Back from a parcel operator who runs its own sorting cells, employs its own fitters and pays for every repair. They want a six-axis sorting arm with a suction gripper, on its own pedestal, to lift mixed parcels off a belt in three shifts.

- Rated payload 10 kg, gripper included, at 1,420 mm from the turning axis to the wrist centre.
- Parcels weigh up to 6 kg. Those under 2 kg may offer only a 60 mm patch that holds vacuum; heavier ones offer 140 mm square. They come mixed, with no pause between them.
- Joint speeds, foot to flange: 220, 210, 270, 380, 310 and 490 degrees/s. The foot joint swings 170 degrees each way.
- Returns to a taught point within 0.5 mm.
- IP54, 5 to 45 °C, cardboard dust.
- Complete machine under 250 kg, the limit of their hoist.
- A fitter changes the wrist within an hour. Damage from a crash at the end of the swing must be repairable without lifting the arm off its foot.

Fixed interfaces: four M16 floor anchors on a 320 mm square; a tool flange to ISO 9409-1-31.5-4-M5, because they own other grippers; air at 6 bar; our cabinet with 400 V servo drives, 24 V brake outputs and a fieldbus.

We expect 400 a year. Works cost should stay under €16,000 without the cabinet.

We have the usual machine shop with gear cutting, sheet metal, welding, painting and electronics assembly. Suppliers cover plastics and rubber moulding, forging, extrusion, and casting in sand, permanent moulds and dies.

**Design reasoning**

**What a stretched arm asks of the shoulder**

The worst standing load is the arm level at full reach. The links are 610 and 660 mm long, and the gripped parcel hangs 160 mm beyond the wrist centre. The payload therefore asks 10 × 9.81 × 1.43 = 140 N m of the shoulder. I estimate the moving arm and valve group at 54 kg, centred 0.6 m out, which adds 320 N m. The shoulder must hold about 460 N m all shift, and accelerate on top of that.

**Where the motors sit**

A foot motor on the turning axis would be simplest, but it would block the only place where cables can turn 340 degrees without a large loop. The A1 motor stands 105 mm behind the axis and drives a hollow reducer through spur gears. A tube with a 45 mm bore runs up the middle.

At shoulder and elbow, hollow reducers would hide the cables too. They cost more, and a worn cable would mean opening the joint. Solid reducers with the motor on the axis and a conduit outside serve the price and the fitters better.

The wrist motors could sit at the elbow and drive through concentric shafts. I put them in the wrist housing instead. Both together weigh 2.1 kg and sit 0.52 m further out, which costs the shoulder 2.1 × 9.81 × 0.52 = 11 N m of its 680, and the wrist becomes one unit that can be unbolted.

**Six drives, joint by joint**

- **A1**, 490 N m lasting and 1,225 peak, has no standing load. With an estimated 60 kg m² stretched out, 1,225 / 60 gives 20 rad/s², or full speed in 0.2 s. The total ratio is 32.54 × 110 / 30 = 119, so 220 degrees/s needs 4,375 rpm of the motor's 5,000. The spur gears come before the reducer, which divides their nominal play: 0.12 / 82.5 / 32.54 × 1,420 = 0.06 mm at the wrist.
- **A2** has 680 N m lasting and 1,900 peak against 460 standing. The 2 kW motor gives 6.4 × 129 = 826 N m before gear losses, and turns at 4,515 rpm.
- **A3** has 245 N m against 80 for the payload and about 65 for the forearm. It turns at 4,845 rpm.
- **A4** has 33 N m against about 23 with the wrist bent, and runs at 5,070 of 6,000 rpm. Motor and strain-wave unit are hollow for the wrist's leads.
- **A5** has 28 N m against about 20 with a 6 kg parcel tilted on the four cups. A 16:20 belt and an 80:1 unit give 5,170 rpm.
- **A6** has 11 N m. Its belt drives a cross shaft on the A5 axis, a bevel pair and a 50:1 unit, at about 5,170 rpm when A5 moves too. This is the tight joint; see the check.

The main bearings inside the reducers carry the links. A1's pair sees about 550 N m of standing tipping moment, to be confirmed on the data sheet.

**Iron below the shoulder, aluminium above**

Base and column are cast iron: their weight never loads A2, and iron is cheap stiffness. Link arm, arm housing and wrist are A356. Iron there would weigh 2.7 times as much and eat the shoulder's reserve.

At 400 a year, seven sand patterns suit the price better than dies, and cores make the closed hollow shapes. Sand asks for 1.5 degrees of draft on most walls and about 3 mm of stock on machined faces. The link arm's waist is 90 × 71 mm with walls of about 12 mm. Even the whole 1,900 N m there makes about 30 MPa in plain bending, against a yield near 165; fatigue at the two 38 mm core holes has yet to be worked out.

Brackets, flat covers and rings are laser-cut. Shafts, hubs and most gripper pieces are turned, then milled, with no tooling to pay off.

**Screws that would sink into aluminium**

Twelve M10 screws at 38 kN hold the link arm on the shoulder reducer. Friction gives 12 × 38 × 0.15 × 54 = 3,700 N m, nearly twice the peak. A bare head bears on only 106 mm², or 358 MPa, which crushes A356. A 5 mm ring of 450 HB steel spreads this to an estimated 130 MPa, under the casting's yield. The elbow has a like ring under ten M8.

**An end stop that pulls out upward**

A striker under the column meets a 22 mm pin in the base at 171 degrees either way. Peak torque puts 1,225 / 0.124 = 9.9 kN on it, 52 mm above its seat, or about 490 MPa, which tempered 42CrMo4 bears with its yield of about 750. A crash should bend the pin before a casting breaks, but the iron round pin and striker must still be calculated for the load that bends it. The fitter slackens its set screw behind the connector box, turns A1 to -98 degrees, removes a lid in the column and draws the pin out by its M6 thread.

**A wrist on four screws**

An aluminium hub stays on the A4 reducer. The wrist centres on its 90 mm rim and one dowel, and four slanted M6 draw it on from outside, so the reducer stays closed. The joint should open at about 390 N m, an estimate, against 62 standing.

**Two grippers without a tool change**

A tool changer would add weight, price and a stop for every change. Instead one hub carries two faces 90 degrees apart: a single 54 mm cup, and four on a 72 mm square. A6 swaps them in 90 / 490 = 0.18 s at full speed. At an assumed 0.6 bar of vacuum on a 40 mm contact circle, one cup holds 75 N against 20 for a 2 kg parcel, and four hold 300 N against 59. Sideways, at a friction of 0.5, one cup keeps 0.5 × (75 - 20) = 28 N, while A1's full acceleration asks 2 × 20 × 1.58 = 63, as the parcel hangs 0.16 m beyond the 1.42 m reach; for the four it is 120 against 190. The parcel would fly off, so the controller slows loaded moves until the cups hold twice what is asked. All joints together may accelerate a hanging parcel by 6.5 m/s² on the single cup and 9.5 on the four, which asks 2 × 6.5 = 13 N of the 28 and 6 × 9.5 = 57 of the 120. A tilted parcel's weight pulls sideways too, so there the limit is 2 m/s² on both faces. This costs cycle time: at full reach, a 90 degree swing with 2 kg takes about 1.5 s instead of 0.6. Four ejectors on the forearm use the hall's air and keep the vacuum hoses short.

**Wires that twist, hoses that bow**

The harness crosses A1 loose over 365 mm and A4 over 308 mm, so each wire twists by itself. At the elbow the conduit makes one helical turn, 780 mm long, which unwinds as the arm opens. Air and bus cable climb from the floor in a bow of about 1.25 m. In the motor socket the phases have 16 A contacts, since A2 peaks at 13 A; the brakes have a module of their own.

**Building and mending it**

The pedestal is welded, then its top is ground and drilled. The column is closed with its reducer and lowered onto the base. Shoulder, link arm, elbow and A4 drive follow. The wrist is wired and run on the bench, then pushed onto its hub. Harness, valve group and gripper come last. Gauge cartridges on A1 to A3 and key slots on A4 to A6 restore the zero positions after a repair.

**Check against the brief**

- **Reach 1,420 mm:** met, 150 + 610 + 660.
- **Payload 10 kg:** met at rest with its centre within 11 / 98.1 = 0.112 m of the flange's axis, or hanging under it, and in both cases within 28 / 98.1 = 0.285 m of the A5 axis. Missed when held out level beyond that. Whether the operator's other grippers need more is a question to them.
- **Parcels to 6 kg:** met at rest when hanging, with a gripper of about 3 kg; at A1's full acceleration the cups would let go, and the slowed swings are to be tested. Missed when held out level: on the four cups a 6 kg parcel 90 mm deep asks 6 × 9.81 × 0.21 = 12.4 N m of A6's 11. On the single-cup stem A6 holds about 3.7 kg, enough for the 2 kg parcels that go there. Lifting off a belt leaves parcels hanging, and the controller keeps them within 30 degrees of that, where the heaviest asks 12.4 × sin 30° = 6.2 N m. Hanging in a slowed swing, it asks 6 × 9.5 × 0.21 = 12 N m for moments, against A6's peak of 23.
- **Patches:** met in size, 54 mm and 126 mm square; the single cup has only 3 mm a side for aiming.
- **Mixed, without a pause:** the faces change on the empty way back. Whether the slowed swings keep up isn't shown; the operator must name the belt's rate before release.
- **Speeds:** met by the motors, but A1's cannot be used with a parcel at full reach: 220 degrees/s is 3.84 rad/s, which pulls a 2 kg parcel outward with 2 × 3.84² × 1.58 = 47 N against the single cup's 28. The limit on loaded moves leaves √(6.5 / 1.58) = 2.03 rad/s, or 116 degrees/s. What the reducers allow through three shifts, and how long they, the belts and the twisting wires last, has to be worked out from a day's moves and then tested.
- **Swing:** met by the stops, which stand at 171 degrees; whether the supply hoses' bow reaches round to +170 degrees with the arm lowered forward is to be tested.
- **0.5 mm:** to be tested.
- **IP54 and 5 to 45 °C:** to be tested. Lip seals, O-rings, gaskets and a potted harness are there for it.
- **Mass:** met at about 206 kg of the 250, partly estimated.
- **Wrist in an hour:** to be tested. The valve plate covers the hatch over the wrist's plugs and must come off first, and the gripper has to be moved to the new wrist.
- **Crash repair in place:** to be tested. The pin is made to bend and to come out upward, but a bent one has yet to be drawn.
- **Anchors, flange and air:** met in size, with four 18 mm holes on a 320 mm square, four M5 on a 31.5 mm circle and a 10 mm air hose. The flow that four ejectors need through its 6.5 mm bore is still to be calculated.
- **Cabinet:** met for motor phases and brakes; whether its drives can take the joint positions from the resolver board over RS-485 is to be tested. Its type of fieldbus has to be settled before the valve group is ordered.
- **€16,000:** not costed, which must be done before patterns are ordered. Sand castings, solid reducers at A2 and A3, and shared wrist motors and pulleys serve it.

Known weak spots: with this gripper the controller must stop A5 at 80 degrees, or parcels can meet the forearm. The elbow conduit bends tighter than is usual and is a wearing part; its loop must be widened, or its life shown, before release. The reducers' pilots and screw circles are estimates, to be confirmed before patterns are cut.

The model below still has the 11 N m unit at A6, with the swing housing and fork sized for it. Next:

1. Test the limits on loaded moves with the heaviest parcel on each face, hanging and tilted; release waits for this.
2. Ask about the other grippers; release waits for this too. If they need more than A6's 11 N m, a unit of A5's size has a 72 mm flange, and both the swing housing and the wrist's 66 mm fork must grow.
3. Try the 30 degree limit on tilting with 6 kg; release waits for this too.
4. Get the belt's rate from the operator, and widen the elbow conduit's loop or show its life; release waits for both.

design.py (build123d, millimetres) builds the pieces and their assembly, and ends with product, the parts list, where each made piece names the folder of its shop programs. Its other words: bodies: what moves as one, the first standing still; joins: how the copies of a body hold; joints: a tree, each at 0 in the pose drawn; couples: gears, screws, belts and cables; springs: their two ends; order: each copy with the way it comes from, and how far; show: about six seconds of the product at work; stands: false if it is held, hung or bolted down; mounted: what a wall, door or bench holds; yearly: how many are made in a year; spec: the ratings, loads, sizes and flows of such a product; drives: what moves each axis; tools: tool points with their payload; harnesses: wires and cables with their ends, holds and runs, cut to length; tolerances: datums, sizes and fits that matter, by piece. Part 1 of 5:

FILE: design.py
"""Six-axis parcel sorting arm, 10 kg at 1420 mm, on its pedestal with valve group and two-faced suction gripper."""
import math
from bisect import bisect
from collections import defaultdict
from functools import cache
from itertools import accumulate
from typing import NamedTuple

from build123d import *


# ---------------------------------------------------------------- axes
# Each link has its own frame: x forward or along the link, y to the robot's left, z up when A2 = A3 = 0.
SHOULDER_X, SHOULDER_Z = 150, 450
LINK_LENGTH = 610
FOREARM_Z, FOREARM_LENGTH = 20, 660
SEAM_X = 340                      # where the wrist turns on the arm housing
FLANGE_X = 80
POSE = {"A1": -35, "A2": -102, "A3": 153, "A4": -10, "A5": -53, "A6": 6}
RANGE = {"A1": (-170, 170), "A2": (-185, 65), "A3": (-137, 163), "A4": (-185, 185), "A5": (-120, 120), "A6": (-350, 350)}
OVERRUN = 1                       # degrees from the end of a range to its buffer

# ---------------------------------------------------------------- shop sizes
STOCK, DRAFT = 3, 1.5             # machining stock and draft of the castings
RIM_EDGE = 1                      # chamfer round the milled faces of the large castings
PLAY, PRESS, K5 = 0.04, 0.05, 0.009      # off a pilot's diameter; on a pressed one; on a bearing's journal
G6, M7 = 0.014, 0.012             # off a journal that slides in its bearing; off a seat that grips one
GAP = 0.04                        # running gap inside bought units
PITCH = {3: 0.5, 4: 0.7, 5: 0.8, 6: 1, 8: 1.25, 10: 1.5, 16: 2}
CLEAR = {3: 3.4, 4: 4.5, 5: 5.5, 6: 6.6, 8: 9, 10: 11, 16: 18}
HEAD = {3: 5.5, 4: 7, 5: 8.5, 6: 10, 8: 13, 10: 16, 16: 24}
KEY = {3: 2.5, 4: 3, 5: 4, 6: 5, 8: 6, 10: 8, 16: 14}
G18, G18_PITCH = 9.73, 0.907      # ISO 228 G1/8
POINT = 140                       # drill point angle
CORD, GROOVE_W, GROOVE_DEPTH = 2, 2.8, 1.5      # O-rings, squeezed by a quarter
PILOT_SEAL = 5                    # from a gear unit's flange to the O-ring on its pilot


class Ring(NamedTuple):
    """A circle of screws."""
    circle: float
    count: int
    size: int
    start: float = 0

    @property
    def at(self):
        return [polar(self.circle / 2, self.start + 360 * k / self.count) for k in range(self.count)]


class Reducer(NamedTuple):
    """A bought gear unit along z, its output face at z = 0 and its input at the far end; journals: where the bearings of its input shaft begin."""
    out_d: float
    body_d: float
    flange_d: float
    body_from: float
    flange_from: float
    flange_to: float
    length: float
    case_ring: Ring
    out_ring: Ring
    input_d: float
    input_to: float
    bore: float = 0
    seal_d: float = 0
    journals: tuple = ()


class Motor(NamedTuple):
    """A bought servo motor along z, its flange face at z = 0 and its shaft toward -z."""
    frame: float
    corner_d: float
    flange: float
    length: float
    cap_d: float
    cap: float
    pilot_d: float
    ring: Ring
    shaft_d: float
    shaft: float
    splines: int = 0
    bore: float = 0


def polar(r, angle):
    return r * math.cos(math.radians(angle)), r * math.sin(math.radians(angle))


def grid(w, h):
    return [(x, y) for x in sorted({-w / 2, w / 2}) for y in sorted({-h / 2, h / 2})]


# ---------------------------------------------------------------- drives
# The gear units have the ratings of their types; their pilots and screw circles are estimates
R1 = Reducer(150, 182, 222, 10, 52, 72, 82, Ring(204, 12, 10, 15), Ring(124, 12, 10, 15), 84, 146, bore=58, seal_d=96)
R2 = Reducer(130, 160, 189, 6, 30, 50, 66, Ring(174, 24, 8, 7.5), Ring(108, 12, 10), 32, 84, seal_d=80)
R3 = Reducer(90, 113, 133, 6, 20, 36, 60, Ring(123, 16, 5, 11.25), Ring(70, 10, 8), 24, 97, seal_d=46)
R4 = Reducer(60, 74, 92, 7, 16, 28, 30, Ring(84, 12, 4, 15), Ring(44, 8, 5, 22.5), 33, 32, bore=20)
R5 = Reducer(48, 58, 72, 3, 18, 23, 26, Ring(65, 12, 3, 15), Ring(25, 10, 4), 8, 38, journals=(5, 20))
R6 = Reducer(40, 48, 62, 1, 5, 24, 27, Ring(55, 8, 3, 22.5), Ring(30, 6, 3), 8, 60, journals=(10, 38))
MAIN_MOTOR = Motor(112, 148, 12, 185, 92, 30, 95, Ring(130, 4, 8, 45), 19, 50, 14)
SHOULDER_MOTOR = MAIN_MOTOR._replace(length=168, cap=20)
ELBOW_MOTOR = Motor(90, 116, 10, 195, 84, 36, 70, Ring(100, 4, 6, 45), 14, 34, 12)
A4_MOTOR = Motor(70, 70, 8, 100, 70, 20, 40, Ring(58, 4, 4, 45), 26, 18, 18, bore=R4.bore)
WRIST_MOTOR = Motor(60, 80, 8, 84, 40, 22, 50, Ring(70, 4, 4, 45), 8, 18)
PILOT_H, COLLAR_H = 3, 6          # a motor's pilot, and the shoulder of its splined shaft
SPLINE_DEPTH = 1
SOCKET_OUT, SOCKET_SIDE = 19, 18  # angled sockets of the main motors
POWER_PLUG, SIGNAL_PLUG = 23, 17  # M23 and M17 round plugs
PLUG_D, PLUG_LENGTH = {POWER_PLUG: 28, SIGNAL_PLUG: 21}, {POWER_PLUG: 64, SIGNAL_PLUG: 52}
PLUG_THREAD, PLUG_END = 8, 66     # the cables leave the plugs this far from a motor's cap
MINI_SOCKET = (25, 8)             # mouths of a small motor's sockets: off the axis, and back from it or behind the cap
MINI_PLUGS = {"motor": ("Micro-Fit 2x4", 1, 13.3, 7.2, 6), "resolver": ("DF11 2x5", -1, 12.4, 5.3, 4.5)}      # kind, side of the motor, size of the socket
KEYS, KEY_LENGTH = {6: (2, 1.2, 1), 8: (3, 1.8, 1.4)}, 8      # DIN 6885 by shaft: width, depth in the shaft and in the hub
SET_SCREW = 4                     # length of the M3 set screw that clamps a hub on its key
DOWEL_D, DOWEL_LENGTH, DOWEL_DEPTH = 5, 12, 6.5
A4_DOWEL, A5_DOWELS = [(R4.out_ring.circle / 2, 0)], grid(0, 40)
A1_MODULE, A1_PINION_Z, A1_WHEEL_Z, A1_FACE = 1.5, 30, 110, 16
A1_OFFSET = A1_MODULE * (A1_PINION_Z + A1_WHEEL_Z) / 2
WHEEL_RING, WHEEL_BORE, WHEEL_PILOT, WHEEL_WEB = Ring(74, 6, 4), 64, 4, 11
PINION_LENGTH = 52
MITRE_MODULE, MITRE_Z, MITRE_BORE, MITRE_BACK, MITRE_SCREW = 1, 20, 6, 24, 17
BELT_PITCH, BELT_W, BELT_LINE, BELT_BACK = 5, 9, 0.57, 1.5      # HTD 5M
SMALL_Z, LARGE_Z, PULLEY_W, PULLEY_RIM = 16, 20, 11.5, 1
GROOVE_DEEP, GROOVE_R, GROOVE_FLANK, GROOVE_TIP = 2.16, 1.56, 7, 0.48      # HTD 5M tooth gap: depth, root radius, degrees of each flank, tip radius
A5_BELT, A6_BELT = 305, 450
BEARINGS = {688: (8, 10.6, 16, 5), 698: (8, 11.5, 19, 6), 608: (8, 12.5, 22, 7), 6805: (25, 28.8, 37, 7), 6812: (60, 66, 78, 10)}      # bore, between the rings, outside, width

# ---------------------------------------------------------------- zero gauges
# A1 to A3: a dial gauge is screwed onto the cartridge in place of its cap. It presses a sprung feeler onto the next link, where this dips into a notch.
# A4 to A6: a setting key enters a slot in both links.
ZERO_POSE = {"A1": 0, "A2": -120, "A3": 60}
FEELER_D, FEELER_OUT, FEELER_GAP, FEELER_DIP = 3, 16, 2, 0.9      # its point stands so far beyond the cartridge's seat, and so far off the next link
NOTCH_D, ZERO_KEY = 2.5, 4

# ---------------------------------------------------------------- pedestal and base
PEDESTAL_H = 130
FLOOR_PLATE, FLOOR_T, ANCHORS = 380, 15, 320
FLOOR_TAB, FLOOR_TAB_AT = (96, 84), (-122, -222)      # it carries the anchors of the supply hoses
FLOOR_HOSES, FLOOR_HOSE_TURN = grid(0, 30), 60
PLATE_EDGE = 1                    # chamfer of the pedestal's plates
TOP_PLATE, TOP_T, TOP_X = (370, 380), 19.5, -10      # ground flat from 20 after welding
PEDESTAL_TUBE, PEDESTAL_WALL, PEDESTAL_HOLE = 240, 8, 180
FOOT_REAR, FOOT_HALF, FOOT_H, FOOT_HOLES = -180, 153.5, 22, 260
FOOT_PINS = [(96, 138), (-96, -138)]      # a round and a diamond pin
SIDE_SCREW = (107.3, -135, 205)           # y, x, z
DRUM_R, DRUM_DRAFT, BASE_H, BASE_WALL = 147, 1.2, 246, 8
DECK_UNDER, DECK_Z = 157, 176
TUNNEL_W, TUNNEL_Z = 160, (40, 208)
BOX_W, BOX_H, BOX_DEPTH, BOX_T, BOX_Z = 200, 200, 45, 1.5, 120
BOX_POSTS, GASKET_T = grid(178, 150), 2
BOARD_SIZE, BOARD_T, BOARD_AT, BOARD_HOLES, STANDOFF_H = (140, 112), 1.6, (0, 28), grid(130, 102), 8
RESOLVER_SOCKETS, DATA_SOCKET = [(-55 + 22 * k, -43) for k in range(6)], (59, -3)      # on the board
X30_AT, X30_CUT, X30_HOLES, X30_FLANGE = (-6, -56), (86, 35), grid(103, 32), 4      # motor socket
# Its hinged frame, size 16B, has a PE terminal at each end and takes four modules: a to c for the phases, d for the brakes
X30_MODULE, X30_PITCH, X30_EARTHS = (14.4, 30), 14.7, grid(72, 0)
X30_FRONT, X30_FRAME, X30_BACK = -26, 2, 8      # from the flange's seat: the modules' mating face, the frame's back, the modules' back
X30_RECESS = 6                    # each contact lies so deep in a chamber of its own
PHASE_WAYS = [(x, y) for x in (-3.5, 3.5) for y in (-9, 0, 9)], 4.6      # a module's chambers, and their diameter
BRAKE_WAYS = [(x, y) for x in (-4, 0, 4) for y in (-9, -3, 3, 9)], 3.2
X30_MODULES = {name: ((X30_PITCH * (k - 1.5), 0), *ways) for k, (name, ways) in enumerate(zip("abcd", (PHASE_WAYS, PHASE_WAYS, PHASE_WAYS, BRAKE_WAYS)))}
X31_AT, X31_D, X31_HOLES, X31_FLANGE = (70, -52), 20, Ring(32, 4, 3, 45).at, 3      # data socket
EARTH_AT, FRAME_EARTH = (-80, -48), (-87.5, BOX_Z)      # earth bolt of the box, and earth bar of the base
EARTH_BAR, EARTH_WAYS, EARTH_PITCH, EARTH_SCREWS = (10, 92), 7, 9, grid(0, 80)      # square and long; its terminals
TONGUE_Z, TONGUE_LENGTH, TONGUE_T, TONGUE_HOLES = 45, 130, 3, grid(20, 0)
TONGUE_SCREW_Z = 33
TUBE_D, TUBE_BORE, TUBE_SEAT, TUBE_TOP = 55, 45, 52, 359
SEAL = (50, 65, 8)
BREATHER_Z = 8                    # condensate leaves the cable room here
SUMP_D, SUMP_Z, DRAIN_R, DRAIN_Z = 88, DECK_Z - 2, 38, 165      # the A1 oil runs off under the reducer
WEEP_ANGLE = 12                   # water that gets under the column runs out here
PIN_D, PIN_LENGTH, PIN_GRIP = 12, 40, 0.02      # pins of the foot; seats of pins are reamed under by the grip
# The A1 stop pin stays straight under the drive's peak torque; a crash bends it. It is renewed in place: its set screw is slackened
# behind the connector box, and a puller draws it up through the slot under the column's lid
A1_STOP_R, A1_STOP_Z, A1_STOP_D, A1_STOP_DEPTH, A1_STOP_H = 124, DECK_Z + 3, 22, 44, 59
A1_STOP_LOCK, A1_STOP_GROOVE, A1_STOP_SCREW = 31, (20, 9), 20      # the set screw lies so far under the seat; its groove: across, wide; its length
BUFFER_D, BUFFER_BORE, BUFFER_H = 22, 13, 16
STRIKER_R, STRIKER_FOOT, STRIKER_SCREWS = 122, (18, 62, 7, 8), grid(0, 42)      # foot: radial, across, corner, thick
STRIKER_NOSE = round(2 * polar(A1_STOP_R, RANGE["A1"][1] + OVERRUN)[1] - BUFFER_D, 1), 24      # thick, high

# ---------------------------------------------------------------- rotating column
PLATE_R, PLATE_Z = 145, DECK_Z + R1.flange_to
NECK_R, ROOF_Z, NECK_TOP = 100, 346, 356
GEAR_BEARING_Z, SEAL_Z, COLLAR_Z, COLLAR_BORE, BUNDLE_D = 341, 352, 370.5, 54, 15
PAD_Z, PAD_HALF = 378, 60
HUB_Y = -90                       # both reducers meet the link arm here
SHOULDER_FACE, SHOULDER_R, SHOULDER_RIM = HUB_Y + R2.flange_to, 99, 52
SHOULDER_ARCS = ((-64, 112), (128, 184))      # its rim lies free between the stops and the gauge ear
A2_MOTOR_Y = 2
A2_LUG_R, A2_LUGS = 113, (-75, 195)
A2_DOG, A2_DOG_HALF, A2_DOG_Y = (99, 134), 7.5, -44      # the link arm's stop dog: radii, half angle, tip
A2_BUFFER, A2_BUFFER_R, A2_BUFFER_Y, A2_BUFFER_FOOT = (32, 26, 33), 117.5, -34, 4      # radial, thick, high; its seat
A2_STOP_BACK = [(108, 78), (72, 56)]      # far corners of the wall behind a buffer, from the shoulder axis
A2_GAUGE_R, EAR_D = 111, 38
LIFT_LUG, LIFT_LUG_Y = polar(104, 56), 42                # three M10 threads take eyebolts: in a lug on the shoulder,
LIFT_PLATE, LIFT_BOSS = (276, *polar(124, 250)), (364, 0, 104)      # in the plate and in a boss of the neck; z, x, y
A1_GAUGE_ANGLE, A1_GAUGE_Z, A1_GAUGE_R = 11, 239, 161
GAUGE_BLOCK, GAUGE_BLOCK_Z, GAUGE_BLOCK_SCREWS = (34, 44, 12, 18), 252, [(-8, 10), (8, 10)]      # wide, high, corner, thick
A1_PLUG, A2_PLUGS = (-22, -64), grid(0, 132)
STOP_SLOT, STOP_SLOT_ANGLE = (26, 68), 278      # it stands over the stop pin at A1 = -98, and lets a bent one pass
LID_SIZE, LID_T, LID_Z, LID_SCREWS = (32, 96), 2, 275, grid(0, 82)
TIE_R, TIE_Z, TIE_ANGLES = 125, 276, (136, 71)      # mounts of the ties that hold the conduit on the plate
RIM_SCREW_Z, SPARE_ANGLE = 260, 85
GUARD_FROM, GUARD_STEP, GUARD_TO, GUARD_Z, GUARD_T = 118, 152, 204, (249, 278, 344), 2
GUARD_SCREWS = (162, 195)
CLIP_ANGLE, CLIP_Z = 28, 302

# ---------------------------------------------------------------- link arm; rows are x, z from and to, y from and to, fullness
LINK_MID = -107
LINK_ROWS = [(-94, -94, 94, -141, -70, 8), (45, -86, 86, -142, -70, 7.5), (115, -67, 67, -144, -70, 6), (220, -52, 52, -146, -72, 5.5),
             (380, -45, 45, -146, -75, 5.5), (490, -48, 48, -145, -76, 5.5), (568, -64, 64, -142, -78, 6.5), (679, -69, 69, -140, -78, 7)]
LINK_ROOM = [(92, -53, 53, -132, -95, 4), (160, -46, 46, -132, -85, 3.5), (220, -40, 40, -133, -84, 3.5), (380, -33, 33, -133, -86, 3.5), (508, -36, 36, -131, -87, 3.5)]
CORE_HOLES, CORE_HOLE_D = (215, 400), 38
A3_DOG_R, A3_DOG, A3_DOG_Y = 90, (40, 36), -59      # the stop dog at the elbow: radial, across; its tip
A2_RECESS, A2_RECESS_Y = 140, -108
A3_RECESS, A3_RECESS_Y = 104, -112
PRESSURE_T, PRESSURE_INSET = 5, 11      # hard rings spread the preload of the reducer screws; they are so much smaller than their recess
CLAMP_X, CLAMP_Y, CLAMP_T = (165, 488), -149, 5
CLAMP_SCREWS = grid(0, 44)
CONDUIT_D, CONDUIT_H, CONDUIT_FEET = 31, 34, grid(44, 0)        # NW23 conduit and its holder
HOSE_D, HOSE_H, HOSE_FEET = 18, 24, grid(30, 0)                 # NW13 conduit and its holder
CLAMP_HOSES = (41, 73)
HOLDER_TILT = 20                  # angled holders aim each free loop away from the castings and the floor
HOLDERS = {"Conduit": (CONDUIT_D, CONDUIT_FEET, CONDUIT_H, 0), "Angled": (CONDUIT_D, CONDUIT_FEET, CONDUIT_H, HOLDER_TILT),      # bore, screws, height, tilt
           "Hose": (HOSE_D, HOSE_FEET, HOSE_H, 0), "Angled hose": (HOSE_D, HOSE_FEET, HOSE_H, HOLDER_TILT), "Gripper hose": (HOSE_D, HOSE_FEET, 32, 45)}

# ---------------------------------------------------------------- arm housing
ARM_ROWS = [(0, -58, 60, -44, 42, 3), (60, -62, 72, -51, 49, 3), (120, -60, 76, -56, 56, 3), (200, -50, 75, -56, 56, 2.8),
            (280, -37, 73, -54, 54, 2.2), (346, -32, 72, -52, 52, 2)]
ARM_ROOM = [(70, -52, 64, -44, 44, 3.4), (120, -53, 68, -49, 49, 3.2), (200, -44, 68, -49, 49, 3), (255, -33, 66, -47, 47, 2.3), (292, -13, 53, -33, 33, 2)]
ELBOW_FACE, ELBOW_R, ELBOW_RIM, A3_MOTOR_Y = HUB_Y + R3.flange_to, 71, 53, 15
ELBOW_ARCS = ((26, 230), (254, 342))      # its rim lies free between the gauge ear and the buffer
A3_STOP_R, A3_STOP_Y, A3_PEG_D, A3_BUFFER_D, A3_BUFFER_BORE, A3_BUFFER_H = 103, -56.5, 32, 64, 31, 17      # a cast peg in a thick ring
A3_GAUGE_R = 83
A3_PLUG_Y, A3_PLUG_R, A3_PLUG_ANGLES = -26, 68, (140, 290)      # filler and drain; the drain stands plumb when the forearm dips by 20 degrees
HATCH_X, HATCH, HATCH_Z, HATCH_T = 147, (150, 66), 78, 10
HATCH_SCREWS, VALVE_SCREWS = grid(124, 79), [(-80, 26), (-10, 26), (62, 26), (62, -26)]
A4_OUT_X, A4_PLATE_T, A4_MOUTH = SEAM_X + 6, 10, 76
A4_SEAT_X = A4_OUT_X - R4.flange_to - A4_PLATE_T
A4_TUBE, A4_BUSH_D, A4_BUSH_DEPTH = (18, 1, 139), 24, 5
ARM_BRIDGE_X, BRIDGE, BRIDGE_TIE = 112, (15, 7, 3), 8.5      # a cast bar that the wrist's harness is tied to; its section, and the bundle's height over it
ENTRY_X, ENTRY_Y, ENTRY_Z, ENTRY_T = 218, -57, 35, 5
ENTRY_PLATE, ENTRY_SCREWS = (124, 54), grid(110, 38)
ENTRY_HOLDER, ENTRY_TURN, ENTRY_HOLE, GROMMET_D = (22, 3), 200, (-30, 0), 32
ENTRY_WINDOW, ENTRY_WINDOW_AT, GROMMET_WAY = (48, 40, 20), (-26, 0), 12

# ---------------------------------------------------------------- wrist, about the wrist centre
WRIST_REAR, WRIST_R = SEAM_X - FOREARM_LENGTH + 0.5, 44
WRIST_ROWS = [(-326, -52, 52, -52, 52, 2), (-292, -52, 52, -53, 53, 2.1), (-230, -50, 50, -63, 63, 3.5), (-190, -49, 49, -64, 64, 4.3),
              (-100, -47, 47, -64, 64, 4.5), (WRIST_R, -45, 45, -64, 64, 4.5)]
WRIST_ROOM = [(-285, -35, 35, -35, 35, 2), (-255, -44, 44, -46, 46, 2.4), (-215, -43, 43, -36, 36, 2.6), (-150, -42, 42, -35, 35, 2.6), (-75, -39, 39, -34, 34, 2.6)]
WRIST_SEAT, WRIST_THROAT = A4_OUT_X - FOREARM_LENGTH, 52
A4_HUB_D, A4_HUB_T, A4_HUB_WEB, WRIST_DOWEL = 90, 16, 10, [(-37, 0)]      # the hub stays on the A4 reducer, and the whole wrist comes off it
WRIST_RING, WRIST_SLANT, WRIST_GRIP = Ring(76, 4, 6, 45), 45, 11      # its screws slant in from outside, and cross the joint on this circle
WRIST_SCREW, WRIST_WASHER = 25, (12, 1.6)      # length of these screws, and their washers
FORK_X, FORK_Y, SIDE_Y, FORK_HOLE = -68, 33, 46, 56
BRIDGE_X = -250                   # a cast bar that the harness is tied to
A5_STOP, A5_BUFFER_W = 122, 40    # the swing housing's nose lies flat on the buffer at this angle
MOTOR_WALL_Y, PULLEY_Y, TENSION = 40, 47, 3
STRIP_W, STRIP_T, STRIP_SPAN = 10.5, 3, 2 * WRIST_MOTOR.ring.at[0][0]      # steel strips bridge the tension slots under the motors' screws
COVER_X, COVER_ROOF, COVER_SEAT = -222, 60, 52
COVER_SCREWS = [(x, z) for x in (-198, -90, -60) for z in (-37.5, 37.5)]
MARK_X, MARK, MARK_T, MARK_LINE = -52, (12, 26), 1.5, (10, 0.3)      # the covers' zero plates, and their engraved line
CAP_Y, CAP_D, CAP_T, CAP_RING = 65, 62, 1.5, Ring(52, 8, 3, 22.5)
A5_OUT_Y, SWING_Y, SWING_R, SWING_FLOOR = 20, -31, 32, 15.5
FLANGE_T = 11
A6_OUT_X = FLANGE_X - FLANGE_T
NOSE_X = A6_OUT_X - R6.flange_to
TRUNNION_Y, TRUNNION_T, TRUNNION_D, TRUNNION_SEAT, TRUNNION_RING = -39, 4, 56, 38, Ring(47, 6, 3)
SWING_SEAL, SWING_BEARING_Y, GREASE_Y = (28, 37, 4), SWING_Y + 5, -8      # a lip seal shuts the bevel gear room; grease goes in at one port and out at the other
CROSS_BEARINGS, CIRCLIP = {608: -44, 698: -30}, (23, 1, 1.1)      # where each begins; DIN 472 22 x 1: groove, thickness, width of the groove
TOOL_RING, TOOL_PIN, TOOL_RECESS, TOOL_SPIGOT = Ring(31.5, 4, 5, 45), 5, 20, 40      # ISO 9409-1-31.5-4-M5
TOOL_PIN_AT = [(TOOL_RING.circle / 2, 0)]
FLANGE_SCREWS = [polar(R6.out_ring.circle / 2, a + b) for a in (90, 180, 270) for b in (-15, 15)]

# ---------------------------------------------------------------- valve group
VALVE_Z, VALVE_T = HATCH_Z + HATCH_T, 5
VALVE_PLATE, VALVE_AT = (272, 196), (82, 44)
VALVE_EAR, VALVE_EAR_AT = (66, 104), (115, 176)      # it carries the hose post
VALVE_TOP = VALVE_Z + VALVE_T
IO_BOX, IO_AT, IO_SCREWS = (228, 76, 84), (73, -19), grid(242, 50)
IO_LID, IO_TERMINALS = 20, 52     # height of the lids, and length of the one over the terminal room
IO_SOCKETS, IO_SOCKET_H = [(-88 + 52 * k, -19) for k in range(3)], 8
EJECTOR_AT, EJECTOR_SCREWS, EJECTOR_PITCH, EJECTOR_H = (138, 86), grid(146, 90), 26, 90
FILTER_D, FILTER_H, FITTING_TURNS = 15, 22, (70, 55, 55, 55)
HOSE_POST_AT, HOSE_POST_TURN, HOSE_POST_H, HOSE_POST_T, HOSE_POST_SCREWS = (119, 193), -125, 160, 4, grid(26, 0)      # it relieves the fittings
POST_HOSES, HOSE_DIP = (103, 139), 40      # heights and slope of its two holders

# ---------------------------------------------------------------- gripper, from the tool flange
ADAPTER_D, ADAPTER_T, HUB_SCREWS = 68, 12, grid(54, 18)
HUB_DOWEL = [(0, -26)]
HUB_FOOT, HUB_HEAD, HUB_FLARE = 8, 100, 56      # the hub widens from its foot to the stems
HUB_FLAT, HUB_TOP, HUB_UNDER = 22, 38, 44
HUB_HOSES = ((23, 0), (-23, -25))      # height and slope of the two holders on its side
STEM_X, STEM_SCREWS, SIDE_SCREWS = 80, grid(0, 22), grid(22, 0)
SIDE_END, STEM_RING = 86, Ring(34, 4, 4, 45)
CUP_PLATE, CUP_PLATE_T, CUP_PITCH = 134, 16, 72
CHANNEL_END, CHANNEL_PORT = 53, 40      # from the cup plate's middle to the plugs and the fittings of its air channels
STEM_D, STEM_END, STEM_PORT, STEM_FLAT, STEM_PORT_ANGLES = 44, 164, 144, 20, (45, 90)
GUIDE_BAR, GUIDE_T, GUIDE_TURN = (114, 12), 3, -30
STEADY_SIZE, STEADY_BORE, STEADY_T, ROD_RING = (114, 114, 40), 80, 4, Ring(102, 8, 4)      # two of the steady ring's eight threads carry rods
GUIDE_RODS, ROD_LENGTH = ROD_RING.at[::4], 115
CUP_D, CUP_NECK, CUP_H, LIP_H, BELLOWS_D = 54, 22, 66, 13, 46
SENSOR, SENSOR_SCREWS, SENSOR_EYES = (36, 30, 20), [(-12, 9), (4, 9)], grid(16, 0)      # along its beam, across, high
HUB_SENSOR_Y, STEM_SENSOR = 12, 96
CARTON = (210, 130, 90)


# ================================================================ faces and machined features
def top(z, x=0, y=0):
    return Plane((x, y, z), (1, 0, 0), (0, 0, 1))


def under(z, x=0, y=0):
    return Plane((x, y, z), (1, 0, 0), (0, 0, -1))


def left(y, x=0, z=0):
    return Plane((x, y, z), (1, 0, 0), (0, 1, 0))


def right(y, x=0, z=0):
    return Plane((x, y, z), (1, 0, 0), (0, -1, 0))


def front(x, y=0, z=0):
    return Plane((x, y, z), (0, 1, 0), (1, 0, 0))


def rear(x, y=0, z=0):
    return Plane((x, y, z), (0, 1, 0), (-1, 0, 0))


def radial(r, angle, z):
    """Tangent to an upright drum; its y points up."""
    return Plane((*polar(r, angle), z), (*polar(1, angle + 90), 0), (*polar(1, angle), 0))


def within(outer, inner):
    """A face of a piece, where that piece is fitted."""
    return Plane(outer.location * inner.location)


def clocked(on, degrees):
    return Plane(on.location * Rot(0, 0, degrees))


def flipped(on):
    return Plane(on.origin, on.x_dir, -on.z_dir)


def shifted(points, by):
    return [(x + by[0], y + by[1]) for x, y in points]


MIDDLE = [(0, 0)]


class Facing(NamedTuple):
    """All that stands above a face is milled off, over w by h."""
    name: str
    on: Plane
    w: float
    h: float
    above: float = 8


class Pocket(NamedTuple):
    """A milled pocket with round corners. cored: the width that is open already, down to the stock on its floor; lead: the chamfer of a seat;
    only: "rough" or "bore", where two set-ups share the work."""
    name: str
    on: Plane
    w: float
    h: float
    r: float
    depth: float
    at: list = MIDDLE
    above: float = 0
    cored: float = 0
    lead: float = 0
    floor: float = 0
    only: str = ""


class Drilled(NamedTuple):
    """Holes of one kind: drill, flat (a spot face or counterbore), tap or ream."""
    name: str
    on: Plane
    at: list
    d: float
    depth: float
    kind: str = "drill"
    through: bool = False
    above: float = 0
    fine: float = 0

    @property
    def pitch(self):
        return self.fine or PITCH[self.d]

    @property
    def drill_d(self):
        return round(self.d - self.pitch + 0.01, 1) if self.kind == "tap" else round(self.d - (0.2 if self.d < 13 else 0.5), 1) if self.kind == "ream" else self.d

    @property
    def drill_depth(self):
        return self.depth + (0 if self.through else 2.5 * self.pitch if self.kind == "tap" else self.kind == "ream")


class Rim(NamedTuple):
    """A chamfer round a milled face, whose outline is a rectangle with round corners or a circle; arc: from and to which angle of the circle."""
    name: str
    on: Plane
    w: float
    h: float
    r: float
    arc: tuple = ()
    size: float = RIM_EDGE

    def path(self, clear=0):
        if self.arc:
            return Wire([Edge.make_circle(self.r + clear, self.on, *self.arc)])
        return oblong(self.on, self.w + 2 * clear, self.h + 2 * clear, self.r + clear).wire()


def round_rim(name, on, r, **more):
    return Rim(name, on, 2 * r, 2 * r, r, **more)


def bore(name, on, d, depth, **more):
    return Pocket(name, on, d, d, d / 2, depth, **more)


def tapped(name, on, at, size, depth, **more):
    return Drilled(name, on, at, size, depth, "tap", **more)


def cleared(name, on, at, size, depth, **more):
    return Drilled(name, on, at, CLEAR[size], depth, through=True, **more)


def in_line(name, on, d, depth):
    """A through bore, roughed from its mouth and bored from behind, in one set-up with the seat on that side."""
    return [bore(name, on, d, depth, lead=0.5, only="rough"), bore(name, flipped(on.offset(-depth)), d, depth, only="bore")]


def dowel_holes(on, at, pressed=False, depth=DOWEL_DEPTH, **more):
    return Drilled("dowel holes", on, at, DOWEL_D + (-PIN_GRIP if pressed else PIN_GRIP), depth, "ream", **more)


def keyseat(d, z):
    width, depth, _ = KEYS[d]
    return Pocket("keyseat", front(d / 2, 0, z), width, KEY_LENGTH, width / 2, depth, above=1)


def keyway(d, start, end):
    width, _, depth = KEYS[d]
    prism(Plane.XY, 2 * depth, width, 0, start, end, [(d / 2, 0)], Mode.SUBTRACT)


def zero_slot(on, depth=2):
    return Pocket("zero slot", on, 4 * ZERO_KEY, ZERO_KEY, ZERO_KEY / 2, depth, above=2)


def zero_notch(on):
    return Drilled("zero notch", on, MIDDLE, NOTCH_D, 2, above=0.5)


def outline(points, on=Plane.XY, radii=()):
    """A sketch through points; radii rounds the corners, by their number."""
    with BuildSketch(on) as sketch:
        with BuildLine():
            Polyline(*points, close=True)
        make_face()
        for k, r in dict(radii).items():
            fillet(sketch.vertices().sort_by_distance((*points[k], 0))[0], r)
    return sketch.sketch


def oblong(on, w, h, r=0, at=MIDDLE):
    """A sketch of rectangles, slots or circles."""
    with BuildSketch(on) as sketch:
        with Locations(*at):
            if w == h == 2 * r:
                Circle(r)
            elif min(w, h) == 2 * r:
                SlotOverall(max(w, h), 2 * r, rotation=90 * (h > w))
            elif r:
                RectangleRounded(w, h, r)
            else:
                Rectangle(w, h)
    return sketch.sketch


def prism(on, w, h, r, start, end, at=MIDDLE, mode=Mode.ADD):
    extrude(oblong(on.offset(start), w, h, r, at), end - start, dir=on.z_dir, mode=mode)


def rod(on, d, start, end, at=MIDDLE, mode=Mode.ADD):
    prism(on, d, d, d / 2, start, end, at, mode)


def spun(points, on=Plane.XY, radii=()):
    """A solid turned from (radius, height) points about the face's normal."""
    with BuildPart() as part:
        revolve(outline(points, Plane(on.origin, on.x_dir, -on.y_dir), radii), Axis(on.origin, on.z_dir))
    return part.part


def machine(features):
    """Takes milled and drilled features off the piece that is being built."""
    for f in features:
        if isinstance(f, Facing):
            prism(f.on, f.w, f.h, 0, 0, f.above, mode=Mode.SUBTRACT)
            continue
        if isinstance(f, Rim):
            path = f.path()
            outward = (path % 0).cross(f.on.z_dir)
            across = Plane(path @ 0, outward, outward.cross(f.on.z_dir))
            sweep(outline([(-f.size - 0.5, 0.5), (0.5, -f.size - 0.5), (0.5, 0.5)], across), path, mode=Mode.SUBTRACT)
            for stop in f.path(0.4).vertices() if f.arc else ():
                add(spun([(0, -f.size - 0.38), (f.size + 0.88, 0.5), (0, 0.5)], f.on.shift_origin(stop)), mode=Mode.SUBTRACT)
            continue
        if isinstance(f, Pocket) and not f.lead:
            prism(f.on, f.w, f.h, f.r, -f.depth, f.above, f.at, Mode.SUBTRACT)
            continue
        if isinstance(f, Pocket):
            wall = [(f.r + f.lead, f.above), (f.r + f.lead, 0), (f.r, -f.lead), (f.r, -f.depth), (0, -f.depth)]
        else:
            tip = 0 if f.through or f.kind == "flat" else f.drill_d / 2 / math.tan(math.radians(POINT / 2))
            wall = [(f.d / 2, f.above), (f.d / 2, -f.depth)]
            wall += [] if f.through else [(f.drill_d / 2, -f.depth), (f.drill_d / 2, -f.drill_depth)]
            wall += [(0, -f.drill_depth - tip)]
        cutter = spun(list(dict.fromkeys([(0, f.above), *wall])))
        add([f.on.location * Pos(*p) * cutter for p in f.at], mode=Mode.SUBTRACT)


class Turned(NamedTuple):
    """A turned shape along z from start: steps of (diameter, up to z) outside and inside, with chamfered edges; point: a larger chamfer at its start;
    flare: the length of a cone that leads up to the last outer step."""
    start: float
    outside: list
    inside: list = ()
    edge: float = 0.5
    point: float = 0
    flare: float = 0

    def contour(self, inner=False):
        steps, way, points, z = self.inside if inner else self.outside, -1 if inner else 1, [], self.start
        for k, (d, to) in enumerate(steps):
            drop = [way * (d - steps[j][0]) / 2 if 0 <= j < len(steps) else 9 for j in (k - 1, k + 1)]
            a, b = [min(self.edge, v / 2) if v > 0 and d else 0 for v in drop]
            a = a if k or inner else max(a, self.point)
            rise, run = (drop[0], self.flare) if self.flare and not inner and k == len(steps) - 1 else (a, a)
            points += [(d / 2 - way * rise, z), (d / 2, z + run), (d / 2, to - b), (d / 2 - way * b, to)]
            z = to
        return list(dict.fromkeys(points)) or [(0, self.start), (0, self.outside[-1][1])]

    def section(self):
        return outline(self.contour() + self.contour(True)[::-1], Plane.XZ)


# ================================================================ sculpted bodies; all part on a plane of constant y
def section(x, z0, z1, y0, y1, n, mid=0):
    """The outline across x. n: 2 an ellipse, 6 nearly square. Both halves lean in from the parting by the draft."""
    z, half, edges = (z0 + z1) / 2, (z1 - z0) / 2, []
    for high in (y1 - mid, y0 - mid):
        lean = min(math.tan(math.radians(DRAFT)) * abs(high), 0.6 * half)
        turns = [k * math.pi / 400 for k in range(401)]
        rise = [abs(math.sin(t)) ** (2 / n) if 0 < k < 400 else 0 for k, t in enumerate(turns)]
        fine = [Vector(x, mid + high * r, z + (half - lean * r) * math.copysign(abs(math.cos(t)) ** (2 / n), math.cos(t))) for t, r in zip(turns, rise)]
        run = [0, *accumulate((b - a).length for a, b in zip(fine, fine[1:]))]
        spots = [(bisect(run, s := run[-1] * k / 16) - 1, s) for k in range(1, 16)]
        points = [fine[0], *(fine[i] + (fine[i + 1] - fine[i]) * ((s - run[i]) / (run[i + 1] - run[i])) for i, s in spots), fine[-1]]
        ways = [Vector(0, way * high, -lean).normalized() * (run[-1] / 16) for way in (1, -1)]
        edges.append(Edge.make_spline(points, ways, parameters=list(range(17)), scale=False))
    return Wire(edges)


def barrel_end(row, depth):
    """Rows that close a body as a barrel about y."""
    x, z0, z1, y0, y1, n = row
    z, y, rows = (z0 + z1) / 2, (y0 + y1) / 2, []
    for f in (0.08, 0.2, 0.3, 0.4, 0.5, 0.6, 0.7, 0.8, 0.87, 0.93, 0.97, 0.99, 1):
        g = (1 - (1 - f * f) ** (n / 2)) ** (1 / n)
        rows.append((x + depth * (1 - math.sqrt(1 - f * f)), z + (z0 - z) * f, z + (z1 - z) * f, y + (y0 - y) * g, y + (y1 - y) * g, 2.6 + (n - 2.6) * f * f))
    return rows


def even(rows):
    """Rows at even steps, on curves that pass through the given ones and never overshoot them."""
    steps = [math.hypot(b[0] - a[0], max(abs(v - u) for u, v in zip(a[1:5], b[1:5]))) for a, b in zip(rows, rows[1:])]
    rates = [[(v - u) / h for u, v in zip(a, b)] for a, b, h in zip(rows, rows[1:], steps)]
    slopes = [rates[0], *([2 * p * q / (p + q) if p * q > 0 else 0 for p, q in zip(a, b)] for a, b in zip(rates, rates[1:])), rates[-1]]
    out, count = [], min(max(round(sum(steps) / 14), 12), 52)
    for i in range(count):
        s, k = i * sum(steps) / (count - 1), 0
        while k < len(steps) - 1 and s > steps[k]:
            s, k = s - steps[k], k + 1
        t, h = s / steps[k], steps[k]
        out.append([(1 + 2 * t) * (1 - t) ** 2 * a + t * (1 - t) ** 2 * h * p + t * t * (3 - 2 * t) * b + t * t * (t - 1) * h * q
                    for a, b, p, q in zip(rows[k], rows[k + 1], slopes[k], slopes[k + 1])])
    return out


UPRIGHT = Plane((0, 0, 0), (0, 0, 1), (1, 0, 0))      # rows that rise: z, x from and to, -y from and to


def body(rows, start=0, end=0, mid=0, on=Plane.XY):
    """A smooth solid through rows; start and end close it with a barrel of that radius."""
    first = barrel_end(rows[0], start) if start else rows[:1]
    last = barrel_end(rows[-1], -end)[::-1] if end else rows[-1:]
    return Solid.make_loft([on * section(*row, mid) for row in even(first + rows[1:-1] + last)])


def tapered(on, w, h, r, height, edge=0, draft=DRAFT):
    """A boss or sand pocket with draft, standing on a face; edge rounds its far end."""
    less = height * math.tan(math.radians(draft))
    with BuildPart() as part:
        if w == h == 2 * r:
            add(spun([(0, 0), (r, 0), (r - less, height), (0, height)], on))
        else:
            extrude(oblong(on, w, h, r), height, taper=draft)
        if edge:
            fillet(part.faces().sort_by(Axis(on.origin, on.z_dir))[-1].edges(), edge)
    return part.part


def lug(x, z, w, h, r, y0, y1, edge=3):
    """A boss across the parting y = 0, with draft to both sides."""
    with BuildPart() as part:
        add(tapered(left(0, x, z), w, h, r, y1, edge))
        add(tapered(right(0, x, z), w, h, r, -y0, edge))
    return part.part


def roof(on, size=200):
    """Trims the stock on a face to a ridge along the parting, so that it draws; the face's x lies along the pull."""
    fall = size / 2 * math.tan(math.radians(DRAFT))
    ridge = outline([(-size / 2, -fall), (0, 0), (size / 2, -fall), (size / 2, 20), (-size / 2, 20)], Plane(on.origin, on.x_dir, -on.y_dir))
    extrude(ridge, size / 2, both=True, mode=Mode.SUBTRACT)


# ================================================================ teeth
def flank(module, teeth, backlash):
    """Radius and half angle of an involute tooth of 20 degrees at its root, start of the involute, pitch circle and tip."""
    pitch, involute = module * teeth / 2, lambda a: math.tan(a) - a
    base, root = pitch * math.cos(math.radians(20)), pitch - 1.25 * module
    half = (math.pi * module / 2 - backlash) / (2 * pitch) + involute(math.radians(20))
    return [(r, math.degrees(half - involute(math.acos(min(base / r, 1))))) for r in (root, max(base, root), pitch, pitch + module)]


BACKLASH = 0.06


def gear(module, teeth, on=Plane.XY):
    root, low, pitch, tip = flank(module, teeth, BACKLASH)
    with BuildSketch(on) as sketch:
        edges = []
        for k in range(teeth):
            at = lambda p, side, step=0: polar(p[0], 360 * (k + step) / teeth + side * p[1])
            edges += [Edge.make_three_point_arc(at(low, s), at(pitch, s), at(tip, s)) for s in (-1, 1)]
            edges += [Edge.make_line(at(root, s), at(low, s)) for s in (-1, 1) if low != root]
            edges += [Edge.make_three_point_arc(at(tip, -1), at(tip, 0), at(tip, 1)), Edge.make_line(at(root, 1), at(root, -1, 1))]
        add(Face(Wire(edges)))
    return sketch.sketch


def spline(motor, play=0):
    """Corners of a motor's splined shaft, or with play of the socket that takes it."""
    tip, step = motor.shaft_d / 2 + play, 360 / motor.splines
    return [polar(r, step * (k + part)) for k in range(motor.splines)
            for r, part in ((tip - SPLINE_DEPTH, -0.36), (tip, -0.14), (tip, 0.14), (tip - SPLINE_DEPTH, 0.36))]


def pulley_r(teeth):
    return teeth * BELT_PITCH / (2 * math.pi) - BELT_LINE


def tooth_gap(teeth):
    """One side of a pulley's gap along x: the centre of its root, both ends of its flank, the centre of the tip's round, and its end on the rim."""
    rim, along, across = pulley_r(teeth), Vector(polar(1, GROOVE_FLANK)), Vector(polar(1, GROOVE_FLANK + 90))
    root = Vector(rim - GROOVE_DEEP + GROOVE_R, 0)
    beside = root + across * (GROOVE_R + GROOVE_TIP)
    tip = beside + along * (math.sqrt((rim - GROOVE_TIP) ** 2 - beside.dot(across) ** 2) - beside.dot(along))
    return root, root + across * GROOVE_R, tip - across * GROOVE_TIP, tip, tip.normalized() * rim


def belt_span(length):
    """Centre distance of the two pulleys under a belt of that length."""
    free = (length - BELT_PITCH * (SMALL_Z + LARGE_Z) / 2) / 2
    return free - (pulley_r(LARGE_Z) - pulley_r(SMALL_Z)) ** 2 / (2 * free)


A5_MOTOR_X, A6_MOTOR_X = -belt_span(A5_BELT), -belt_span(A6_BELT)


# ================================================================ castings: a blank with stock, the room that cores leave, and the cuts
def oil_ports(on, at, depth, above=0, through=True):
    spot = [Drilled("oil plug spot faces", on, at, 18, 0, "flat", above=above)] if above else []
    return [*spot, Drilled("oil ways", on, at, 9, depth, through=through), tapped("oil ports", on, at, 10, 10, fine=1)]


def gauge_seat(on, through):
    """A cartridge stands in a well of its ear."""
    return [Drilled("gauge well", on, MIDDLE, 22, 0, "flat", above=4 - on.origin.Y), tapped("gauge thread", flipped(on.offset(-through)), MIDDLE, 8, through, fine=1, through=True)]


@cache
def base_blank():
    with BuildPart() as part:
        add(tapered(top(-STOCK), 2 * DRUM_R + 2, 2 * DRUM_R + 2, DRUM_R + 1, BASE_H + 2 * STOCK, draft=DRUM_DRAFT))
        add(tapered(top(-STOCK, FOOT_REAR / 2 - 5.8), -FOOT_REAR, BOX_W + 22, 10, BOX_Z + BOX_H / 2 + 8, 3, draft=1.05))
        fillet(part.edges(Select.NEW), 4)
        add(tapered(top(-STOCK, (FOOT_REAR - STOCK + FOOT_HALF) / 2), FOOT_HALF - FOOT_REAR + STOCK, 2 * FOOT_HALF, 22, FOOT_H + STOCK + 1.5, 3))
        fillet(part.edges(Select.NEW), 2)
        cup = 2 * (DRUM_R - BASE_WALL - 4)
        add(tapered(under(BASE_H + STOCK), cup, cup, cup / 2, BASE_H + STOCK - DECK_Z - 4, 6, draft=2), mode=Mode.SUBTRACT)
    return part.part


@cache
def base_room():
    """The cable room under the deck and its tunnel to the rear"""
    low, high = TUNNEL_Z
    with BuildPart() as part:
        d = 2 * (DRUM_R - BASE_WALL)
        add(tapered(top(-STOCK), d, d, d / 2, DECK_UNDER - 2 + STOCK, 8, draft=DRUM_DRAFT))
        prism(rear(0, 0, (low + DECK_UNDER - 10) / 2), TUNNEL_W, DECK_UNDER - 10 - low, 12, 90, 20 - FOOT_REAR)
        prism(rear(0, 0, high - 45), TUNNEL_W - 24, 90, 12, DRUM_R - 1, 20 - FOOT_REAR)
        add(tapered(under(DECK_UNDER, -A1_STOP_R - 3), 54, 64, 20, DECK_UNDER - A1_STOP_Z + A1_STOP_DEPTH + 12, 5), mode=Mode.SUBTRACT)      # boss of the stop pin
    return part.part


BOX_FACE = rear(FOOT_REAR, 0, BOX_Z)
A1_STOP_SEAT, A1_DRAIN = top(A1_STOP_Z, -A1_STOP_R), front(DRUM_R - 5, 0, DRAIN_Z)
STOP_SCREW_AT = rear(-A1_STOP_R - A1_STOP_GROOVE[0] / 2 - A1_STOP_SCREW, 0, A1_STOP_Z - A1_STOP_LOCK)
EARTH_BAR_AT, BREATHER_AT = rear(FOOT_REAR, *FRAME_EARTH), rear(FOOT_REAR, 0, BREATHER_Z)

BASE_CUTS = [
    Facing("foot", under(0, -18), 360, 320, 4),
    Drilled("reducer screw spot faces", under(DECK_UNDER), R1.out_ring.at, 20, 0, "flat", above=3),
    Facing("rim", top(BASE_H), 300, 300, 4),
    round_rim("rim", top(BASE_H), DRUM_R + 1 - (BASE_H + STOCK) * math.tan(math.radians(DRUM_DRAFT))),
    bore("A1 reducer seat", top(DECK_Z + 4), R1.out_d, 4, above=1, lead=1),
    bore("sump", top(DECK_Z), SUMP_D, DECK_Z - SUMP_Z),
    bore("cable tube seat", top(SUMP_Z), TUBE_SEAT, 20, lead=0.5),
    Drilled("sump outlet", top(SUMP_Z, DRAIN_R), MIDDLE, 9, SUMP_Z - DRAIN_Z + 2),
    *oil_ports(A1_DRAIN, MIDDLE, A1_DRAIN.origin.X - DRAIN_R, above=3, through=False),
    cleared("reducer screws", top(DECK_Z), R1.out_ring.at, 10, 21),
    bore("room for the stop pin", A1_STOP_SEAT, BUFFER_D + 2, 0, above=BASE_H - A1_STOP_Z),
    Drilled("stop pin seat", A1_STOP_SEAT, MIDDLE, A1_STOP_D, A1_STOP_DEPTH, "ream"),
    Drilled("foot bolt spot faces", top(FOOT_H), grid(FOOT_HOLES, FOOT_HOLES), 34, 0, "flat", above=3),
    cleared("foot bolts", under(0), grid(FOOT_HOLES, FOOT_HOLES), 16, FOOT_H + 2),
    Drilled("foot pin holes", under(0), [(x, -y) for x, y in FOOT_PINS], PIN_D + 0.03, FOOT_H + 2, "ream", through=True),
    Facing("connector face", rear(FOOT_REAR, 0, 115), 296, 244, 6),
    tapped("box posts", BOX_FACE, BOX_POSTS, 5, 10),
    tapped("earth bar screws", EARTH_BAR_AT, EARTH_SCREWS, 5, 12),
    tapped("stop pin screw", STOP_SCREW_AT, MIDDLE, 8, A1_STOP_SCREW + 1, above=1, through=True),
    Drilled("drain way", BREATHER_AT, MIDDLE, 7, 44, through=True),
    tapped("breather thread", BREATHER_AT, MIDDLE, 8, 10, fine=1),
    tapped("harness bracket screws", rear(FOOT_REAR, 0, TONGUE_SCREW_Z), TONGUE_HOLES, 4, 10)]
BASE_FIXTURE = tapped("fixture holes", top(DECK_Z + 4), Ring(210, 6, 8, 30).at, 8, 25, through=True)      # plugged afterwards
BASE_JIG = [zero_notch(radial(A1_GAUGE_R - FEELER_OUT - FEELER_GAP, ZERO_POSE["A1"] + A1_GAUGE_ANGLE, A1_GAUGE_Z)),
            Drilled("weep hole", radial(DRUM_R - 2, WEEP_ANGLE, DECK_Z + 5), MIDDLE, 6, 22),
            tapped("side screw", left(*SIDE_SCREW), MIDDLE, 5, 13, above=1)]


@cache
def make_base_frame():
    with BuildPart() as part:
        add(base_blank())
        add(base_room(), mode=Mode.SUBTRACT)
        machine([*BASE_CUTS, BASE_FIXTURE, *BASE_JIG])
    return part.part


COLUMN_WEB = [(292, 10, 92, -34, 34, 2.5), (325, 25, 108, -46, 35, 3), (352, 40, 158, -50, 36, 3.5), (385, 46, 196, -50, 36, 4), (440, 54, 200, -46, 34, 4)]
COLUMN_TOWER = [(270, 38, 2), (344, 38, 2), (357, PAD_HALF, 7), (PAD_Z + 8, PAD_HALF + 1, 7)]      # z, half width, fullness
A2_STOPS = [(clocked(right(0, SHOULDER_X, SHOULDER_Z), side * (A2_DOG_HALF + OVERRUN) - end), side) for end, side in zip(RANGE["A2"], (1, -1))]      # x lies in a buffer's face
A2_BUFFER_SEATS = [within(on, top(-A2_BUFFER_Y, A2_BUFFER_R, side * A2_BUFFER[1] / 2)) for on, side in A2_STOPS]
A2_EAR = polar(A2_GAUGE_R, -ZERO_POSE["A2"])


@cache
def column_blank():
    with BuildPart() as tower:
        add(Solid.make_loft([UPRIGHT * section(z, -A1_OFFSET - h, -A1_OFFSET + h, -h, h, n) for z, h, n in COLUMN_TOWER], ruled=True))
        roof(Plane((-A1_OFFSET, 0, PAD_Z + STOCK + 2), (0, 1, 0), (0, 0, 1)))
    face, shoulder = SHOULDER_FACE - STOCK, left(0, SHOULDER_X, SHOULDER_Z)
    with BuildPart() as part:
        add(spun([(0, PLATE_Z - 10), (PLATE_R, PLATE_Z - 10), (PLATE_R, 276), (NECK_R, 282), (NECK_R, NECK_TOP - 1), (36, COLLAR_Z - 0.5), (0, COLLAR_Z + 1)],
                 radii={2: 4, 3: 6, 4: 12}))
        roof(Plane((0, 0, PLATE_Z - STOCK - 2.8), (0, 1, 0), (0, 0, -1)), 320)
        add(tower.part)
        add(body(COLUMN_WEB, on=UPRIGHT))
        add(spun([(0, face), (SHOULDER_R - 1.2, face), (SHOULDER_R, 0), (SHOULDER_R - 0.2, 6), (SHOULDER_R - 3, 10), (SHOULDER_R - 7, SHOULDER_RIM), (0, SHOULDER_RIM)],
                 shoulder, {5: 6}))
        for x, z in shifted([polar(A2_LUG_R, a) for a in A2_LUGS], (SHOULDER_X, SHOULDER_Z)):
            add(lug(x, z, 40, 40, 20, A2_BUFFER_Y, 10))
        for on, side in A2_STOPS:      # the ledge under each buffer, and the wall behind it
            for start, end, inset in ((0, A2_BUFFER_Y, 0), (0, 4, 0), (A2_BUFFER[1] - 0.8, A2_BUFFER_Y - A2_BUFFER[2], 1)):
                corners = [(SHOULDER_R - 9, start), (A2_DOG[1] + 1 - inset, start), (A2_DOG[1] + 1 - inset, A2_BUFFER[1] + 8), *shifted(A2_STOP_BACK, (-inset, -inset))]
                extrude(outline([(x, side * y) for x, y in corners][::side], on, dict.fromkeys(range(5), 3)), -end, taper=DRAFT)
        add(lug(SHOULDER_X + A2_EAR[0], SHOULDER_Z + A2_EAR[1], EAR_D, EAR_D, EAR_D / 2, face + 0.5, 4, 2))
        add(lug(SHOULDER_X + LIFT_LUG[0], SHOULDER_Z + LIFT_LUG[1], 38, 38, 19, -8, LIFT_LUG_Y, 5))
        add(tapered(left(0, 0, LIFT_BOSS[0] - 14), 38, 38, 6, LIFT_BOSS[2] + 16, 2))
        add(tapered(right(SHOULDER_RIM + 1, SHOULDER_X, SHOULDER_Z), 164, 164, 82, SHOULDER_RIM + 1 - A2_MOTOR_Y - STOCK, 3, draft=3), mode=Mode.SUBTRACT)
        d = R2.body_d - 2 * STOCK
        add(tapered(left(face, SHOULDER_X, SHOULDER_Z), d, d, d / 2, R2.length + 2 - R2.flange_to, 4, draft=3), mode=Mode.SUBTRACT)
    return part.part


@cache
def column_room():
    """The A1 gear room and the way for the cable tube"""
    return spun([(0, PLATE_Z - 46), (88, PLATE_Z - 36), (88, ROOF_Z - 1), (56, ROOF_Z - 1), (50, GEAR_BEARING_Z), (24, GEAR_BEARING_Z),
                 (24, NECK_TOP + 30), (0, NECK_TOP + 33)], radii={2: 5})


SHOULDER = right(SHOULDER_FACE, SHOULDER_X, SHOULDER_Z)
A1_MOTOR_SEAT, A2_MOTOR_SEAT = top(PAD_Z, -A1_OFFSET), left(A2_MOTOR_Y, SHOULDER_X, SHOULDER_Z)
A2_GAUGE_SEAT = left(A2_DOG_Y + FEELER_GAP + FEELER_OUT, SHOULDER_X + A2_EAR[0], SHOULDER_Z + A2_EAR[1])
GAUGE_BLOCK_SEAT = radial(A1_GAUGE_R - GAUGE_BLOCK[3], A1_GAUGE_ANGLE, GAUGE_BLOCK_Z)
STRIKER_SEAT = under(PLATE_Z + STRIKER_FOOT[3], STRIKER_R)
TIE_SEATS = [clocked(top(TIE_Z, *polar(TIE_R, a)), a - 90) for a in TIE_ANGLES]
LID_SEAT = clocked(top(LID_Z, *polar(A1_STOP_R, STOP_SLOT_ANGLE)), STOP_SLOT_ANGLE)
LIFT_SEATS = [top(SHOULDER_Z + LIFT_LUG[1] + 14, SHOULDER_X + LIFT_LUG[0], LIFT_LUG_Y / 2 - 4), top(*LIFT_PLATE), top(*LIFT_BOSS)]
COLUMN_CUTS = [
    Facing("plate", under(PLATE_Z), 300, 300, 6),
    round_rim("plate", under(PLATE_Z), PLATE_R),
    bore("A1 reducer seat", under(PLATE_Z), R1.body_d, 12, cored=170, lead=1),
    tapped("A1 reducer screws", under(PLATE_Z), R1.case_ring.at, 10, 18),
    Pocket("striker seat", under(PLATE_Z, STRIKER_R), STRIKER_FOOT[0] + 0.1, STRIKER_FOOT[1] + 0.1, STRIKER_FOOT[2] - 0.5, STRIKER_FOOT[3]),
    tapped("striker screws", STRIKER_SEAT, STRIKER_SCREWS, 8, 14),
    Pocket("gauge block flat", flipped(clocked(top(PLATE_Z), A1_GAUGE_ANGLE)), 24, 76, 8.5, 31, [(A1_GAUGE_R - GAUGE_BLOCK[3] + 12, 0)]),
    bore("gear bearing seat", under(GEAR_BEARING_Z), BEARINGS[6812][2], SEAL_Z - 0.5 - GEAR_BEARING_Z, cored=44, lead=1),
    bore("seal seat", under(SEAL_Z - 0.5), SEAL[1], SEAL[2] + 0.5, cored=44, lead=0.5),
    bore("grommet seat", under(SEAL_Z + SEAL[2]), COLLAR_BORE, 12, cored=44, lead=0.5),
    Pocket("stop pin slot", flipped(LID_SEAT.offset(PLATE_Z - LID_Z)), *STOP_SLOT, STOP_SLOT[0] / 2, LID_Z - PLATE_Z + 7),
    bore("room between the stops", SHOULDER.offset(4), 2 * SHOULDER_R + 2, 0, above=24, cored=170),
    bore("shoulder face", SHOULDER, 2 * SHOULDER_R + 2, 0, above=4, cored=146),
    *[round_rim("shoulder face", SHOULDER, SHOULDER_R - 1, arc=arc) for arc in SHOULDER_ARCS],
    bore("gauge ear", SHOULDER, EAR_D + 4, 0, at=[A2_EAR], above=4),
    bore("A2 reducer seat", SHOULDER, R2.body_d, R2.length + 2 - R2.flange_to, cored=140, lead=1, floor=STOCK + 1),
    tapped("A2 reducer screws", SHOULDER, R2.case_ring.at, 8, 17),
    *[tapped("buffer screw", on, MIDDLE, 5, 10) for on in A2_BUFFER_SEATS],
    bore("A2 motor face", A2_MOTOR_SEAT, MAIN_MOTOR.corner_d + 3, 0, above=4),
    *in_line("A2 motor pilot", A2_MOTOR_SEAT, MAIN_MOTOR.pilot_d, A2_MOTOR_Y - HUB_Y - R2.length - 1),
    tapped("A2 motor screws", A2_MOTOR_SEAT, MAIN_MOTOR.ring.at, 8, 15),
    *oil_ports(A2_MOTOR_SEAT, A2_PLUGS, 26),
    *gauge_seat(A2_GAUGE_SEAT, A2_GAUGE_SEAT.origin.Y - SHOULDER_FACE),
    Pocket("A1 motor face", A1_MOTOR_SEAT, 128, 128, 12, 0, above=6),
    Rim("A1 motor face", A1_MOTOR_SEAT, 2 * PAD_HALF + 1, 2 * PAD_HALF + 1, 20),
    bore("A1 motor pilot", A1_MOTOR_SEAT, MAIN_MOTOR.pilot_d, 5, lead=0.5),
    bore("pinion room", A1_MOTOR_SEAT.offset(-5), 56, 67),
    tapped("A1 motor screws", A1_MOTOR_SEAT, MAIN_MOTOR.ring.at, 8, 15),
    *oil_ports(top(NECK_TOP), [A1_PLUG], 13, above=9),
    *[cut for on in LIFT_SEATS for cut in (Drilled("eyebolt spot face", on, MIDDLE, 27, 0, "flat", above=6), tapped("eyebolt thread", on, MIDDLE, 10, 18))],
    Pocket("lid pad", LID_SEAT, LID_SIZE[0] + 2, LID_SIZE[1] + 2, LID_SIZE[0] / 2 + 1, 0, above=7),
    tapped("lid screws", LID_SEAT, LID_SCREWS, 4, 10),
    *[cut for on in TIE_SEATS for cut in (Drilled("tie mount spot face", on, MIDDLE, 27, 0, "flat", above=6), tapped("tie mount screw", on, MIDDLE, 4, 8))]]
COLUMN_FIXTURE = tapped("fixture holes", under(PLATE_Z), [polar(128, a) for a in (55, 125, 235, 305)], 8, 32, through=True)      # plugged afterwards
COLUMN_JIG = [tapped("gauge block screws", GAUGE_BLOCK_SEAT, GAUGE_BLOCK_SCREWS, 5, 10),
              *[tapped("rim screw", radial(PLATE_R, a, RIM_SCREW_Z), MIDDLE, 5, 13, above=1) for a in (*GUARD_SCREWS, CLIP_ANGLE, SPARE_ANGLE)]]
